Leather workers and people who mark out metal and wood need spring dividers that they can set against a steel rule, then use to scribe circles and run a line parallel to an edge. For a circle, one point is planted and the tool is rolled from its top with finger and thumb. The setting must stay put while the tool is laid down and picked up. Cheap dividers drift, or have to be locked, and locking shifts them.

The tool lives on a bench among damp hands and vegetable-tanned leather, which rusts bare steel and takes black stains from it. The points must still cut a clean line in mild steel after 200 circles. Any threads and bought hardware are ISO metric.

We are a small hand-tool maker. We have presses, lathes, mills, grinders, a drop hammer, welding and a heat-treatment furnace. Local suppliers do castings, plastic mouldings, springs, plating, painting, wire work and fasteners.

| Need | Target or limit |
|---|---|
| Volume | 6,000 a year |
| Making cost, packed | 8 euros at most |
| Case pocket that it fits when shut | 200 x 80 x 30 mm |
| Mass | 100 g at most |
| Greatest opening between points | at least 110 mm |
| Smallest opening | 2 mm at most |
| Fingertip movement for a 0.2 mm change of opening | at least 2 mm |
| Time from shut to fully open, fingers only | 60 s at most |
| Squeeze on the points before the setting gives | at least 2 N, at every opening |
| Stays together at every opening under | 10 N sideways on the top end; 5 N on a point |
| Forced at either end of its range | 25 N at the fingertips, no damage |

---

The brief pulls two ways. A 0.2 mm change has to be easy to feel, yet the whole range must be covered in a minute. The tool also has to hold its setting without a lock.

**Holding a setting without a lock**

A friction joint with a quadrant and clamp screw is the cheapest layout, but clamping shifts the points, which is the complaint in the brief. I take a cross screw with a nut instead, and a spring that always pushes the legs open against the nut. That removes backlash. On M4 x 0.7 the lead angle is atan(0.7 / (π x 3.55)) = 3.6 degrees. Friction of 0.15 holds up to 8.5 degrees, so the nut stays where it is left.

The legs are 129.5 mm from fulcrum to point and the screw crosses them 26.4 mm from the fulcrum. One turn then moves the points 0.7 x 129.5 / 26.4 = 3.4 mm when shut, rising to 3.8 mm wide open. With a 13.8 mm wheel, 0.2 mm at the points is at least 0.2 / 3.8 x π x 13.8 = 2.3 mm at the rim. Putting the screw at 40 mm would be finer still, but for the same opening the nut's travel would grow from 23.7 to about 36.5 mm. That means 52 turns, not 34, and a tool about 79 mm wide in an 80 mm pocket.

A split nut that releases for quick setting would save turns, but adds pieces and cost. The nut is solid.

**Where the spring goes**

A coil spring on the screw between the legs looks simple. But the posts that carry the screw are 7.8 mm in diameter and 9.8 mm apart on centres when shut, which leaves 2 mm between their faces. No plain coil shortens to that from nearly 26 mm. So the spring goes behind the fulcrum: a C-shaped bow that squeezes the heads together and turns the points outward.

That choice also settles the fulcrum. A pinned lap joint needs each leg milled to half thickness, and its wear shows as play. Instead, each leg has an arc seat of 5 mm that the bow presses on the 4.94 mm waist of a brass spool. Wear is taken up by the spring, and two flanges of 11.7 mm keep the legs in one plane. The groove is 2.84 mm for a leg of 2.8 mm, or 2.81 plated.

**How strong the bow can be**

Each end of the bow sits in a notch 2.3 mm behind the fulcrum and 8.6 mm out. When the legs swing 28 degrees, the notch comes 2.1 mm inward and the bow relaxes by that much. It must still press then, or the joint falls apart.

I use 0.8 mm spring steel, 26.4 mm wide at the crown and about 16 mm at the ends. It is formed tighter than it sits, so that each arm is spread 4.1 mm when shut and 2.0 mm wide open. I estimate 122 N and 61 N, to be gauged on the first lot. Beside the 3.2 mm hole in the crown, the stress when shut is 122 x 22.4 / (23.2 x 0.8² / 6) = 1,100 MPa, against a yield of about 1,440 at 48 HRC. The very edge of the hole goes higher, so each bow is overspread once before its gap is gauged.

The 2 N squeeze sets the width. When shut, the bow gives 122 x 2.3 / 129.5 = 2.2 N at a point. A strip 16.5 mm wide at the crown and 10 mm at the ends would press with 76 N and give only 1.35 N. Reaching 2 N takes about 113 N on the notch, which would be 1,780 MPa in that strip. Thicker strip lowers the stress, but its stiffness grows with the cube of thickness: at 1.1 mm, 113 N is only about 2.3 mm of bend, and opening uses 2.1 of it. Moving the notch back gains lever, but each millimetre costs another 0.47 mm of bend. I keep the reserve at full opening. Instead, the strip is 1.6 times as wide all along: that gives 1.6 x 1.35 = 2.2 N for no more stress, in a tool 27.2 mm thick and some 4 g heavier. That is only 8% over, on an estimated force, so the squeeze must be measured on the first bows.

The ends are forked, 2.95 mm wide when coated, and straddle the legs. They come down at 60 degrees into a round pocket 1 mm wide, where the 0.8 mm strip wedges. A 45 degree ramp leads them in, and a steep shoulder stops them from sliding forward.

**Legs and points**

The legs are X46Cr13, a stainless steel that hardens, and 9 mm wide. Two of them weigh about 46 g of the tool's 84 g, so they taper from 84.5 mm on. Both are one blank, one of them turned over, which makes 12,000 a year and pays for a blanking tool. They are blanked from 3 mm strip and ground to thickness. Seat, notch, post hole and point flank are milled in one set-up, so that their positions agree. The end is hardened to behind the cone, the leg is nickel plated against tannin, and the point is ground last. The plating is needed because this steel resists rust well only where it is hardened. The cone leans 13 degrees toward the inner edge, so that the tips nearly touch.

Behind the fulcrum, the inner edge slopes away at 35 degrees, which clears the 28 degree swing. The horn that this leaves guides the bow on.

**Carrying the screw**

The screw has to stay straight while the legs swing, so both posts swivel. Each has a 4.44 mm shank in a 4.5 mm hole, and a hollow tail rolled over an M3 washer. The washer seats on the shank's shoulder, 2.86 mm down, so rolling doesn't clamp the leg. The posts are C260 brass, which takes the rolling. The anchor post is tapped blind; the guide post has a plain 4.5 mm hole, and a flat 1.5 mm deep and 6.1 mm wide where the collar presses. On a round post, the collar's 5.5 mm ring would touch on two lines only 0.5 mm long and would probably mark it.

The wheel's radius of 6.9 mm is more than the screw's height of 5.7 mm above the leg, so the wheel has to stay outside the leg's edge. Wide open, that edge reaches 7 mm from the guide post's axis. With the nut straight on the post's flat, the wheel would start at 5.2 mm, with no gap left to the leg and none for a fingertip. A loose collar 7.5 mm long moves it to 12.7 mm.

The screw's length is a sum: 4.7 mm in the anchor post, 2 between the posts, 6.3 through the guide post, 7.5 of collar, 7.8 of nut, 23.7 of travel and 3.5 in a ball that stops the nut. That makes 55.5 mm. It is C260 wire with a rolled thread, one diameter throughout.

Spool, handle, collar, nut and ball are turned from free-cutting C360 bar. The handle is 5.8 x 20 mm, knurled, with an M3 stud through the crown. I buy its hexagon nut and the two post washers.

**Putting it together**

1. Roll one post into each leg, as a left and a right hand.
2. Fix the handle to the bow, with threadlocker.
3. Lay both legs in the greased spool, swing them wide and slide the bow over the horns. The bow is spread less that way than in use.
4. Lock the ball on the screw, then run on the nut and slide on the collar.
5. Hold the legs shut with the guide post's flat outward, pass the screw through the guide post and drive it home in the anchor post by its ball, with threadlocker.

**Check against the brief**

- Pocket: met, 174.6 x 66.4 x 27.2 mm.
- Mass: met, about 84 g.
- Greatest opening: met, 123 mm.
- Smallest opening: met, 1 mm with the legs parallel and 0.2 mm when they touch.
- Fingertip movement: met, 2.3 mm at the worst end.
- Time over the range: 34 turns; to be tested.
- Squeeze: to be measured. By estimate 122 x 2.3 / 129.5 = 2.2 N shut, about 3.2 N half open, 2.9 N wide open, each square to the leg. Shut, that is only 8% over. The points spring back to the setting afterwards.
- Staying together: I estimate 40 N on the handle's end and 16 N on a point, wide open; to be tested.
- Forcing: 25 N on the rim is 172 N mm, or about 230 N along the screw. That gives about 150 MPa in the leg beside the post hole. On the guide post's flat, which takes the collar's whole ring, it gives about 30 MPa. It also tips each post with 230 x 5.7 = 1,300 N mm; shank and rolled tail still have to be worked out for that. To be tested, with the threadlocked ball.
- Points after 200 circles, and staining: to be tested. The ground tips are bare steel and need wiping. In carbon steel such tips would stain damp leather, so the legs are of X46Cr13, which costs more. The bow is coated with zinc flake, which doesn't embrittle it; black oxide and oil alone would let it rust. The coat will wear where the forks rub on the legs.
- Cost: not costed. Material, shop time and suppliers' prices must be added up against the 8 euros before release. One leg blank, a solid nut and three bought pieces serve it; grinding the forks, as below, will add to it.
- Volume: the processes are chosen for 6,000 a year.

The unground forks have a price. They have 0.14 mm of play on the leg over a depth of 2.4 mm. Under a drag across the legs' plane of more than roughly 2 to 3 N, the wedge slips and the bow leans 3 to 4 degrees, some 8 mm at the points. The distance between the points doesn't change. But scribing steel can drag harder than that, so this stays open: the forks must be ground to a closer fit. They can't go much deeper, as their ears already end about 0.3 mm from the spool's flanges. The notches are soft, so the bow's ends will bed in a little.

design.py (build123d, millimetres) builds the pieces and their assembly, and ends with product, the parts list, where each made piece names the folder of its shop programs. Its other words: bodies: what moves as one, the first standing still; joins: how the copies of a body hold; joints: a tree, each at 0 in the pose drawn; stops: copies that meet at the end of a range; loops: pins that close a linkage; couples: gears, screws, belts and cables; order: each copy with the way it comes from, and how far; show: about six seconds of the product at work; stands: false if it is held, hung or bolted down; set: formed after fitting; along: threaded on before the wire is fixed; limbs: a latch, tab or flap that bends as part of its piece; yearly: how many are made in a year; spec: the ratings, loads, sizes and flows of such a product.

FILE: design.py
"""Spring-bow dividers, lying shut. The legs rock about the z axis and point along +x."""
from itertools import accumulate
from math import asin, atan2, cos, degrees, hypot, pi, radians, sin, sqrt, tan

from build123d import *


# Leg, from the fulcrum and the tool's centre line; the horn reaches into the bow
LEG_LENGTH, LEG_W, LEG_T, INNER = 129.5, 9, 2.8, 0.4
TAPER_X, TAPER_BLEND = 84.5, 60
END_X, END_W = LEG_LENGTH + 1, 2.7  # the end of the taper, before the point is ground
POINT_ANGLE, POINT_LEAN, POINT_INSET, POINT_RUN = 19, 13, 0.1, 9  # a cone that leans toward the inner edge, so that the points meet
HORN_X, HORN_ANGLE, HORN_R = -13.8, 35, 0.4
NOTCH_X, NOTCH_Y, NOTCH_RAMP = -2.3, 8.6, 45
NOTCH_R, NOTCH_WALL = 0.5, 85  # a round pocket under the ramp, so narrow and steep that it wedges and hooks the bow's end at every opening
POST_X = 26.4
SEAT_D, POST_HOLE = 5, 4.5
PLAY = 0.06  # between faces that run

# Spool; its greased groove is gauged 0 to 0.015 over, and the legs are ground in pairs, 0 to 0.01 under
FLANGE_D, FLANGE_T = 11.7, 1.5
WAIST_D, GROOVE_W, LEAD_IN = SEAT_D - PLAY, LEG_T + 0.04, 0.15

# Bow spring: widest at its crown, forked at both ends
BOW_W, BOW_T, BOW_TAPER, BOW_HOLE = 26.4, 0.8, 11.9, 3.2
FORK_W, FORK_DEPTH, EAR_R, FORK_R = LEG_T + 0.15, 2.4, 1.7, 0.5  # the ears straddle the plated leg with play for a slot that is punched, hardened and zinc flake coated
CROWN_FLAT, BEND_GAP = 6, 1.2  # a flat seat for handle and nut, and the straights between the bends
ARM_RUNS = CROWN_FLAT / 2, BEND_GAP, BEND_GAP
ARM_RADII, ARM_ANGLES = (6, 13.5, 8), (35, 70, 45)  # the round ring as knee, curl and a hook that turns down into the notch
ARM_PRELOAD = 7, 6, 1  # degrees that each is bent further than it sits, on the same length of strip: the gap is spread 8.2 when shut and 4 when open

# Handle; its stud is M3 x 0.5, for an ISO 4032 nut
HANDLE_D, HANDLE_LENGTH = 5.8, 20
STUD_D, STUD_PITCH, STUD_LENGTH, CENTRE_D = 3, 0.5, 3.9, 1.2
PILOT, RELIEF_D, RELIEF_W = 0.4, 2.3, 0.7  # the pilot centres it in the bow
HEX_AF, HEX_H = 5.5, 2.4

# Posts. Each hollow tail is rolled over an ISO 7089 M3 washer on the shank's shoulder: 2 kN does it, which leaves the shank as turned
POST_D, POST_H, SCREW_HEIGHT = 7.8, 10, 5.7
SHANK_D, SHANK_LENGTH = POST_HOLE - PLAY, LEG_T + PLAY  # free to swivel in the leg
WASHER_D, WASHER_BORE, WASHER_T = 7, 3.2, 0.5
TAIL_D, TAIL_BORE, DRILL_POINT = 3.1, 2.1, 118
RIM_D, RIM_H, RIM_R = 4.6, 0.6, 0.5
ANCHOR_DRILLED, ANCHOR_TAPPED = 6.8, 5.75

# Adjuster; screw, anchor post, nut and ball are M4 x 0.7
THREAD_D, PITCH, TAP_DRILL, MOUTH_D = 4, 0.7, 3.3, 4.5
TAP_LEAD = 1.5 * PITCH  # both ends of the screw are run home, tight in the tap's lead
GUIDE_HOLE = 4.5
FLAT_DEPTH, FLAT_Z = 1.5, 1.5  # the guide post's flat takes the collar's whole thrust ring; the foot below it stays round
SCREW_LENGTH = 55.5
SCREW_CHAMFER, COLLAR_BORE = 0.4, 4.2
COLLAR_D, NOSE_D, COLLAR_LENGTH = 7.4, 7, 7.5
WHEEL_D, WHEEL_T, HUB_D, HUB_LENGTH, HUB_FILLET = 13.8, 3.2, 7.6, 2.8, 1.2
THRUST_D, THRUST_RELIEF = 5.5, 0.15  # collar and nut bear on oiled rings close to the screw
BOSS_D, BOSS_LENGTH = 6.4, 1.8  # behind the wheel
BALL_D, BALL_MOUTH = 7.5, 2.8
BALL_DRILLED, BALL_TAPPED = 5.6, 4.55

# Grips and edges
HANDLE_TEETH, WHEEL_TEETH, KNURL_DEPTH, KNURL_ANGLE = 20, 44, 0.2, 30
EDGE = 0.3

# Places and ranges that follow from the sizes
OUTER, POST_Y = INNER + LEG_W, INNER + LEG_W / 2
HEEL_X = HORN_X + LEG_W / tan(radians(HORN_ANGLE))
MID_Z = BOW_W / 2
FACE_Z = MID_Z + LEG_T / 2
SCREW_Z = FACE_Z + SCREW_HEIGHT
TAIL_POINT = TAIL_BORE / 2 / tan(radians(DRILL_POINT / 2))
WASHER_Z = FACE_Z - SHANK_LENGTH - WASHER_T
LIP_X, LIP_Y = NOTCH_R * sin(radians(NOTCH_WALL)), NOTCH_Y - NOTCH_R * cos(radians(NOTCH_WALL))  # where the pocket's arc ends
RISE = OUTER + EDGE - LIP_Y
NOTCH = [(NOTCH_X - LIP_X - RISE / tan(radians(NOTCH_RAMP)), LIP_Y + RISE), (NOTCH_X - LIP_X, LIP_Y),  # the ramp
         (NOTCH_X + LIP_X, LIP_Y), (NOTCH_X + LIP_X + RISE / tan(radians(NOTCH_WALL)), LIP_Y + RISE)]  # the shoulder
APEX = Location((LEG_LENGTH, INNER + POINT_INSET, 0), (0, 0, -POINT_LEAN))
TURNED = [radians(angle) for angle in (0, *accumulate(ARM_ANGLES))]  # the arm's way along each straight, from the crown's
ARM = list(zip(ARM_RUNS, ARM_RADII, TURNED, TURNED[1:]))
HOOK_X = sum(run * sin(a) + r * (cos(a) - cos(b)) for run, r, a, b in ARM)  # the end of the last bend, from the crown
HOOK_Y = sum(run * cos(a) + r * (sin(b) - sin(a)) for run, r, a, b in ARM)
PIVOT = (NOTCH_Y - HOOK_Y) / cos(TURNED[-1])  # from there to the notch's centre
BOW_END = PIVOT + sqrt(NOTCH_R**2 - BOW_T**2 / 4) + FORK_DEPTH
CROWN_X = NOTCH_X - HOOK_X - PIVOT * sin(TURNED[-1])
SCREW_Y = POST_D / 2 - POST_Y - (ANCHOR_TAPPED - TAP_LEAD)
COLLAR_Y = POST_Y + POST_D / 2 - FLAT_DEPTH
NUT_Y = COLLAR_Y + COLLAR_LENGTH
NUT_LENGTH = HUB_LENGTH + WHEEL_T + BOSS_LENGTH
BALL_Y = SCREW_Y + SCREW_LENGTH - (BALL_TAPPED - TAP_LEAD)
TRAVEL = BALL_Y - NUT_Y - NUT_LENGTH
NUT_TURN = 360 * TRAVEL / PITCH
SWING = degrees(asin((POST_Y + TRAVEL / 2) / hypot(POST_X, POST_Y)) - atan2(POST_Y, POST_X))
SHUT = -degrees(INNER / LEG_LENGTH)  # the points meet
TAKE_UP = 2 * POST_X * radians(SHUT)
FLOAT, ARM_BEND = [-0.1, 5], [-5.5, 0.1]  # the spool's travel from the crown; each arm's degrees inward and outward
SIDES = {"near": -1, "far": 1}

UP = (Align.CENTER, Align.CENTER, Align.MIN)
DOWN = (Align.CENTER, Align.CENTER, Align.MAX)
CROSS_HOLE = Plane((0, POST_D / 2, SCREW_HEIGHT), z_dir=(0, 1, 0))


def rims(builder):
    return builder.edges().filter_by(GeomType.CIRCLE).sort_by(Axis.Z)


def knurled(d, length, teeth):
    """A chamfered cylinder, up from z = 0, with a diamond knurl: peaks and roots alternate round it and along it."""
    rows = round(2 * length * teeth / (pi * d) * tan(radians(KNURL_ANGLE)))
    grid = [[Vector(d / 2 - KNURL_DEPTH * ((i + j) % 2), 0, length * j / rows).rotate(Axis.Z, 180 * i / teeth) for i in range(2 * teeth)]
            for j in range(rows + 1)]
    flanks = [(grid[j][i], grid[j][(i + way) % (2 * teeth)], grid[k][i])
              for j in range(rows + 1) for i in range(j % 2, 2 * teeth, 2) for way in (-1, 1) for k in (j - 1, j + 1) if 0 <= k <= rows]
    knurl = Solid(Shell([Face(Wire.make_polygon(corners)) for corners in (grid[0], grid[-1], *flanks)]))
    with BuildPart() as grip:
        Cylinder(d / 2 + EDGE, length, align=UP)
        chamfer(rims(grip), 2 * EDGE)
        add(knurl, mode=Mode.INTERSECT)
    return grip.part


def make_leg():
    with BuildPart() as leg:
        with BuildSketch() as outline:
            Polygon((HEEL_X, INNER), (END_X, INNER), (END_X, INNER + END_W), (TAPER_X, OUTER), (HORN_X, OUTER), align=None)
            fillet(outline.vertices().sort_by_distance((TAPER_X, OUTER))[0], TAPER_BLEND)
            fillet(outline.vertices().sort_by(Axis.X)[0], HORN_R)
        extrude(amount=LEG_T / 2, both=True)
        fillet(leg.edges().filter_by(Plane.XY), EDGE)
        Hole(SEAT_D / 2)
        with Locations((POST_X, POST_Y)):
            Hole(POST_HOLE / 2)
        with BuildSketch():  # the notch for the bow
            with BuildLine():
                Polyline(NOTCH[2], NOTCH[3], NOTCH[0], NOTCH[1])
                ThreePointArc(NOTCH[1], (NOTCH_X, NOTCH_Y - NOTCH_R), NOTCH[2])
            make_face()
        extrude(amount=LEG_T, both=True, mode=Mode.SUBTRACT)
        with BuildSketch(Plane(APEX)):  # the ground point
            Polygon((0, 0), (POINT_RUN, 0), (POINT_RUN, -LEG_W), (-POINT_RUN, -LEG_W), (-POINT_RUN, -POINT_RUN * tan(radians(POINT_ANGLE))), align=None)
        revolve(axis=APEX.x_axis, mode=Mode.SUBTRACT)
    return leg.part


def make_spool():
    with BuildPart() as spool:
        Cylinder(FLANGE_D / 2, GROOVE_W + 2 * FLANGE_T)
        chamfer(rims(spool), EDGE)
        with BuildSketch():
            Circle(FLANGE_D / 2)
            Circle(WAIST_D / 2, mode=Mode.SUBTRACT)
        extrude(amount=GROOVE_W / 2, both=True, mode=Mode.SUBTRACT)
        chamfer(spool.edges(Select.LAST).filter_by(GeomType.CIRCLE).sort_by(SortBy.RADIUS)[-2:], LEAD_IN)
    return spool.part


def bow_arm():
    """The middle line of one arm, from the crown to the fork."""
    with BuildLine() as arm:
        end, way = (0, 0), (0, 1)
        for run, radius, angle in zip(ARM_RUNS, ARM_RADII, ARM_ANGLES):
            straight = PolarLine(end, run, direction=way)
            bend = JernArc(straight @ 1, straight % 1, radius, -angle)
            end, way = bend @ 1, bend % 1
        PolarLine(end, BOW_END, direction=way)
    return arm.wire()


def make_bow_spring():
    arms = bow_arm(), bow_arm().mirror(Plane.XZ)
    tips = [Plane(arm @ 1, x_dir=(0, 0, 1), z_dir=arm % 1) for arm in arms]
    with BuildPart() as bow:
        with BuildSketch():
            trace(arms, BOW_T)
        extrude(amount=BOW_W / 2, both=True)
        for side in (1, -1):
            split(bisect_by=Plane((0, 0, side * BOW_W / 2), z_dir=(tan(radians(BOW_TAPER)), 0, side)), keep=Keep.BOTTOM)
        with BuildSketch(*tips):  # the forks straddle the legs
            Rectangle(FORK_W, 2 * BOW_T)
        extrude(amount=-FORK_DEPTH, mode=Mode.SUBTRACT)
        ears = ShapeList(face for tip in tips for face in bow.faces().filter_by(lambda face: face.is_coplanar(tip)))
        corners = ears.edges().sort_by(SortBy.LENGTH)[:8].sort_by(lambda edge: abs(edge.center().Z))
        fillet(corners[:4], FORK_R)
        fillet(corners[4:], EAR_R)
        with Locations(Plane.YZ):
            Cylinder(BOW_HOLE / 2, 2 * BOW_T, mode=Mode.SUBTRACT)
    return bow.part


def make_handle():
    with BuildPart() as handle:
        Cylinder(STUD_D / 2, STUD_LENGTH, align=UP)
        chamfer(rims(handle)[-1], EDGE)
        with BuildSketch(Plane.XY.offset(PILOT)):
            Circle(STUD_D)
            Circle(RELIEF_D / 2, mode=Mode.SUBTRACT)
        extrude(amount=RELIEF_W, mode=Mode.SUBTRACT)
        with Locations((0, 0, STUD_LENGTH)):
            Cone(0, CENTRE_D / 2, CENTRE_D / 2, align=DOWN, mode=Mode.SUBTRACT)
        with Locations((0, 0, -HANDLE_LENGTH)):
            add(knurled(HANDLE_D, HANDLE_LENGTH, HANDLE_TEETH))
    return handle.part


def make_handle_nut():
    with BuildPart() as nut:
        with BuildSketch():
            RegularPolygon(HEX_AF / 2, 6, major_radius=False, rotation=30)
            Circle(STUD_D / 2, mode=Mode.SUBTRACT)
        extrude(amount=HEX_H)
        with BuildSketch(Plane.XZ):
            Polygon((0, 0), (HEX_AF / 2, 0), (HEX_AF / 2 + HEX_H / 2 / tan(radians(30)), HEX_H / 2), (HEX_AF / 2, HEX_H), (0, HEX_H), align=None)
        revolve(axis=Axis.Z, mode=Mode.INTERSECT)
    return nut.part


def turned_post(tail):
    """A post as it is turned, with a hollow tail of that length."""
    with BuildPart() as post:
        Cylinder(POST_D / 2, POST_H, align=UP)
        chamfer(rims(post), EDGE)
        Cylinder(SHANK_D / 2, SHANK_LENGTH, align=DOWN)
        with Locations((0, 0, -SHANK_LENGTH)):
            Cylinder(TAIL_D / 2, tail, align=DOWN)
            Cylinder(TAIL_BORE / 2, tail, align=DOWN, mode=Mode.SUBTRACT)
            Cone(TAIL_BORE / 2, 0, TAIL_POINT, align=UP, mode=Mode.SUBTRACT)
    return post.part


def riveted_post():
    with BuildPart() as post:
        add(turned_post(WASHER_T))
        with BuildSketch(Plane.XY.offset(-SHANK_LENGTH - WASHER_T)):  # the rolled rim
            Circle(RIM_D / 2)
            Circle(TAIL_BORE / 2, mode=Mode.SUBTRACT)
        extrude(amount=-RIM_H)
        fillet(rims(post)[:2], RIM_R)
    return post.part


def make_post_washer():
    with BuildPart() as washer:
        Cylinder(WASHER_D / 2, WASHER_T, align=UP)
        Hole(WASHER_BORE / 2)
    return washer.part


def make_anchor_post():
    with BuildPart() as post:
        add(riveted_post())
        with Locations(CROSS_HOLE):
            Hole(THREAD_D / 2, ANCHOR_TAPPED)
            Hole(TAP_DRILL / 2, ANCHOR_DRILLED)
    return post.part


def make_guide_post():
    with BuildPart() as post:
        add(riveted_post())
        with Locations(CROSS_HOLE):
            Hole(GUIDE_HOLE / 2)
        with Locations((0, POST_D / 2 - FLAT_DEPTH, FLAT_Z)):  # the flat for the collar
            Box(POST_D, POST_D, POST_H, align=(Align.CENTER, Align.MIN, Align.MIN), mode=Mode.SUBTRACT)
    return post.part


def make_adjusting_screw():
    with BuildPart() as screw:
        Cylinder(THREAD_D / 2, SCREW_LENGTH, align=UP)
        chamfer(rims(screw), SCREW_CHAMFER)
    return screw.part


def make_thrust_collar():
    with BuildPart() as collar:
        Cone(THRUST_D / 2, NOSE_D / 2, THRUST_RELIEF, align=UP)
        with Locations((0, 0, THRUST_RELIEF)):
            Cone(NOSE_D / 2, COLLAR_D / 2, COLLAR_LENGTH - THRUST_RELIEF, align=UP)
        Hole(COLLAR_BORE / 2)
    return collar.part


def make_adjusting_nut():
    with BuildPart() as nut:
        with BuildSketch(Plane.XZ):
            Polygon((0, 0), (THRUST_D / 2, 0), (HUB_D / 2, THRUST_RELIEF), (HUB_D / 2, HUB_LENGTH), (0, HUB_LENGTH), align=None)
        revolve(axis=Axis.Z)
        with Locations((0, 0, HUB_LENGTH)):
            add(knurled(WHEEL_D, WHEEL_T, WHEEL_TEETH))
        fillet(nut.edges().sort_by_distance((HUB_D / 2, 0, HUB_LENGTH)).filter_by(GeomType.CIRCLE)[0], HUB_FILLET)
        with Locations((0, 0, NUT_LENGTH)):
            Cylinder(BOSS_D / 2, BOSS_LENGTH, align=DOWN)
        with Locations(Plane.YX):
            CounterSinkHole(THREAD_D / 2, MOUTH_D / 2, counter_sink_angle=90)
    return nut.part


def make_ball_stop():
    with BuildPart() as ball:
        with Locations((0, 0, BALL_MOUTH)):
            Sphere(BALL_D / 2)
        split(bisect_by=Plane.XY)
        with Locations(Plane.YX):
            CounterSinkHole(THREAD_D / 2, MOUTH_D / 2, BALL_TAPPED, 90)
            Hole(TAP_DRILL / 2, BALL_DRILLED)
    return ball.part


def on_screw(y):
    return Location((POST_X, y, SCREW_Z), (-90, 0, 0))


def thread(male, start, end, d=THREAD_D, pitch=PITCH):
    return [{"male": male, "d": d, "pitch": pitch, "from": start, "to": end}]


if __name__ == "__main__":
    leg, washer = make_leg(), make_post_washer()
    assembly = Compound(children=[
        Location((CROWN_X, 0, MID_Z)) * make_bow_spring(),  # Bow spring-1
        Location((CROWN_X - BOW_T / 2, 0, MID_Z), (0, 90, 0)) * make_handle(),  # Handle-1
        Location((CROWN_X + BOW_T / 2, 0, MID_Z), (0, 90, 0)) * make_handle_nut(),  # Handle nut-1
        Location((0, 0, MID_Z)) * make_spool(),  # Spool-1
        Location((0, 0, MID_Z), (180, 0, 0)) * leg,  # Leg-1
        Location((0, 0, MID_Z)) * leg,  # Leg-2
        Location((POST_X, -POST_Y, FACE_Z)) * make_anchor_post(),  # Anchor post-1
        Location((POST_X, POST_Y, FACE_Z)) * make_guide_post(),  # Guide post-1
        Location((POST_X, -POST_Y, WASHER_Z)) * washer,  # Post washer-1
        Location((POST_X, POST_Y, WASHER_Z)) * washer,  # Post washer-2
        on_screw(SCREW_Y) * make_adjusting_screw(),  # Adjusting screw-1
        on_screw(COLLAR_Y) * make_thrust_collar(),  # Thrust collar-1
        on_screw(NUT_Y) * make_adjusting_nut(),  # Adjusting nut-1
        on_screw(BALL_Y) * make_ball_stop(),  # Ball stop-1
    ])

product = {
    "name": "Spring-bow dividers, 175 mm",
    "yearly": 6000,
    "pieces": {
        "Leg": {"folder": "leg", "material": "stainless steel X46Cr13", "finish": "nickel"},
        "Spool": {"folder": "spool", "material": "brass C360", "finish": "brass"},
        "Bow spring": {"folder": "bow_spring", "material": "spring steel", "finish": "zinc steel"},
        "Handle": {"folder": "handle", "material": "brass C360", "finish": "brass",
                   "threads": thread(True, [0, 0, PILOT + RELIEF_W], [0, 0, STUD_LENGTH], STUD_D, STUD_PITCH)},
        "Handle nut": {"bought": "ISO4032 M3", "finish": "zinc steel"},
        "Anchor post": {"folder": "anchor_post", "material": "brass C260", "finish": "brass", "set": True,
                        "threads": thread(False, [0, POST_D / 2, SCREW_HEIGHT], [0, POST_D / 2 - ANCHOR_TAPPED, SCREW_HEIGHT])},
        "Guide post": {"folder": "guide_post", "material": "brass C260", "finish": "brass", "set": True},
        "Post washer": {"bought": "ISO7089 M3", "finish": "zinc steel"},
        "Adjusting screw": {"folder": "adjusting_screw", "material": "brass C260", "finish": "brass",
                            "threads": thread(True, [0, 0, 0], [0, 0, SCREW_LENGTH])},
        "Thrust collar": {"folder": "thrust_collar", "material": "brass C360", "finish": "brass"},
        "Adjusting nut": {"folder": "adjusting_nut", "material": "brass C360", "finish": "brass",
                          "threads": thread(False, [0, 0, 0], [0, 0, NUT_LENGTH])},
        "Ball stop": {"folder": "ball_stop", "material": "brass C360", "finish": "brass",
                      "threads": thread(False, [0, 0, 0], [0, 0, BALL_TAPPED])},
    },
    "bodies": {
        "bow": ["Bow spring-1", "Handle-1", "Handle nut-1"],
        "spool": ["Spool-1"],
        "near leg": ["Leg-1"],
        "far leg": ["Leg-2"],
        "screw": ["Anchor post-1", "Post washer-1", "Adjusting screw-1", "Ball stop-1"],
        "nut": ["Adjusting nut-1"],
        "guide": ["Guide post-1", "Post washer-2", "Thrust collar-1"],  # the collar is a loose sleeve, pressed between post and nut
    },
    # Threadlocker on the three threads that must not turn
    "joins": [["Adjusting screw-1", "Anchor post-1", "glue"], ["Ball stop-1", "Adjusting screw-1", "glue"], ["Handle nut-1", "Handle-1", "glue"],
              ["Anchor post-1", "Post washer-1", "stake"], ["Guide post-1", "Post washer-2", "stake"]],
    # The bow's arms press on the legs (122 N shut, 61 N open) and relax inward; they bend all along, not about one axis
    "limbs": [{"name": f"{name} arm", "of": "Bow spring-1", "at": [CROWN_X, 0, MID_Z], "axis": [0, 0, side], "range": ARM_BEND,
               "box": [[-BOW_T, min(side * CROWN_FLAT / 2, side * BOW_W), -BOW_W], [2 * HOOK_X, max(side * CROWN_FLAT / 2, side * BOW_W), BOW_W]]}
              for name, side in SIDES.items()],
    "joints": [
        # The spool has no guide of its own: the legs rock on the bow's ends and carry it away from the crown
        {"name": "float", "type": "slide", "on": "bow", "moves": "spool", "at": [0, 0, MID_Z], "axis": [1, 0, 0], "range": FLOAT},
        *({"name": f"{name} swing", "type": "hinge", "on": "spool", "moves": f"{name} leg", "at": [0, 0, MID_Z], "axis": [0, 0, side],
           "range": [SHUT, SWING]} for name, side in SIDES.items()),
        {"name": "swivel", "type": "hinge", "on": "near leg", "moves": "screw", "at": [POST_X, -POST_Y, MID_Z], "axis": [0, 0, 1], "range": [SHUT, SWING]},
        {"name": "spread", "type": "slide", "on": "screw", "moves": "guide", "at": [POST_X, POST_Y, SCREW_Z], "axis": [0, 1, 0], "range": [TAKE_UP, TRAVEL]},
        # The nut turns on the screw's self-locking thread, not on the guide post
        {"name": "adjust", "type": "hinge", "on": "guide", "moves": "nut", "at": [POST_X, NUT_Y, SCREW_Z], "axis": [0, 1, 0],
         "range": [360 * TAKE_UP / PITCH, NUT_TURN]},
    ],
    # Only the bow keeps guide post and collar against the nut: a hand can squeeze the legs shut, and they spring back
    "couples": [{"follows": "spread", "drive": "adjust", "ratio": PITCH / 360, "between": ["Adjusting screw-1", "Adjusting nut-1"]}],

    "loops": [
        {"between": ["guide", "far leg"], "at": [POST_X, POST_Y, MID_Z], "axis": [0, 0, 1]},
        *({"between": [f"{name} leg", f"{name} arm"], "type": "slot", "at": [NOTCH_X, side * NOTCH_Y, MID_Z], "axis": [0, 0, 1],
           "along": [-tan(radians(wall)), side, 0]} for name, side in SIDES.items() for wall in (0, NOTCH_RAMP)),
    ],
    "stops": [{"joint": "spread", "at": TAKE_UP, "between": ["Leg-1", "Leg-2"]},
              {"joint": "spread", "at": TRAVEL, "between": ["Adjusting nut-1", "Ball stop-1"]}],

    "order": [
        {"put": ["Spool-1"]},
        {"group": "near", "steps": [{"put": ["Leg-1"]}, {"put": ["Anchor post-1"], "from": [0, 0, 1], "travel": 10},
                                    {"put": ["Post washer-1"], "from": [0, 0, -1], "travel": 5}]},
        {"put": ["@near"], "from": [0, -1, 0], "travel": 15},
        {"group": "far", "steps": [{"put": ["Leg-2"]}, {"put": ["Guide post-1"], "from": [0, 0, 1], "travel": 10},
                                   {"put": ["Post washer-2"], "from": [0, 0, -1], "travel": 5}]},
        {"put": ["@far"], "from": [0, 1, 0], "travel": 15},
        {"group": "head", "steps": [{"put": ["Bow spring-1"]}, {"put": ["Handle-1"], "from": [-1, 0, 0], "travel": 10},
                                    {"put": ["Handle nut-1"], "from": [1, 0, 0], "travel": 6}]},
        # The bow is sprung open and slid over the horns with the legs swung wide, which spreads it less than in use;
        # over shut legs it would take a set. The legs are then squeezed shut for the screw
        {"put": ["@head"], "from": [-1, 0, 0], "travel": 25},
        # The screw is driven home by its ball; thread and thrust rings are then oiled
        {"group": "adjuster", "steps": [{"put": ["Adjusting screw-1"]}, {"put": ["Ball stop-1"], "from": [0, 1, 0], "travel": 10},
                                        {"put": ["Adjusting nut-1"], "from": [0, -1, 0], "travel": 35},
                                        {"put": ["Thrust collar-1"], "from": [0, -1, 0], "travel": 25}]},
        {"put": ["@adjuster"], "from": [0, 1, 0], "travel": 20},
    ],
    "show": [{"move": {"adjust": NUT_TURN}, "seconds": 3}, {"move": {"adjust": 0}, "seconds": 3}],
    "stands": False,
    "spec": {"size": [175, None, None], "grams": 84,
             "work": [{"drive": "adjust", "by": "finger", "out": "spread", "travel": TRAVEL, "newtons": 19}],
             "loads": [{"joint": "adjust", "newton_metres": 0.2}]},
}
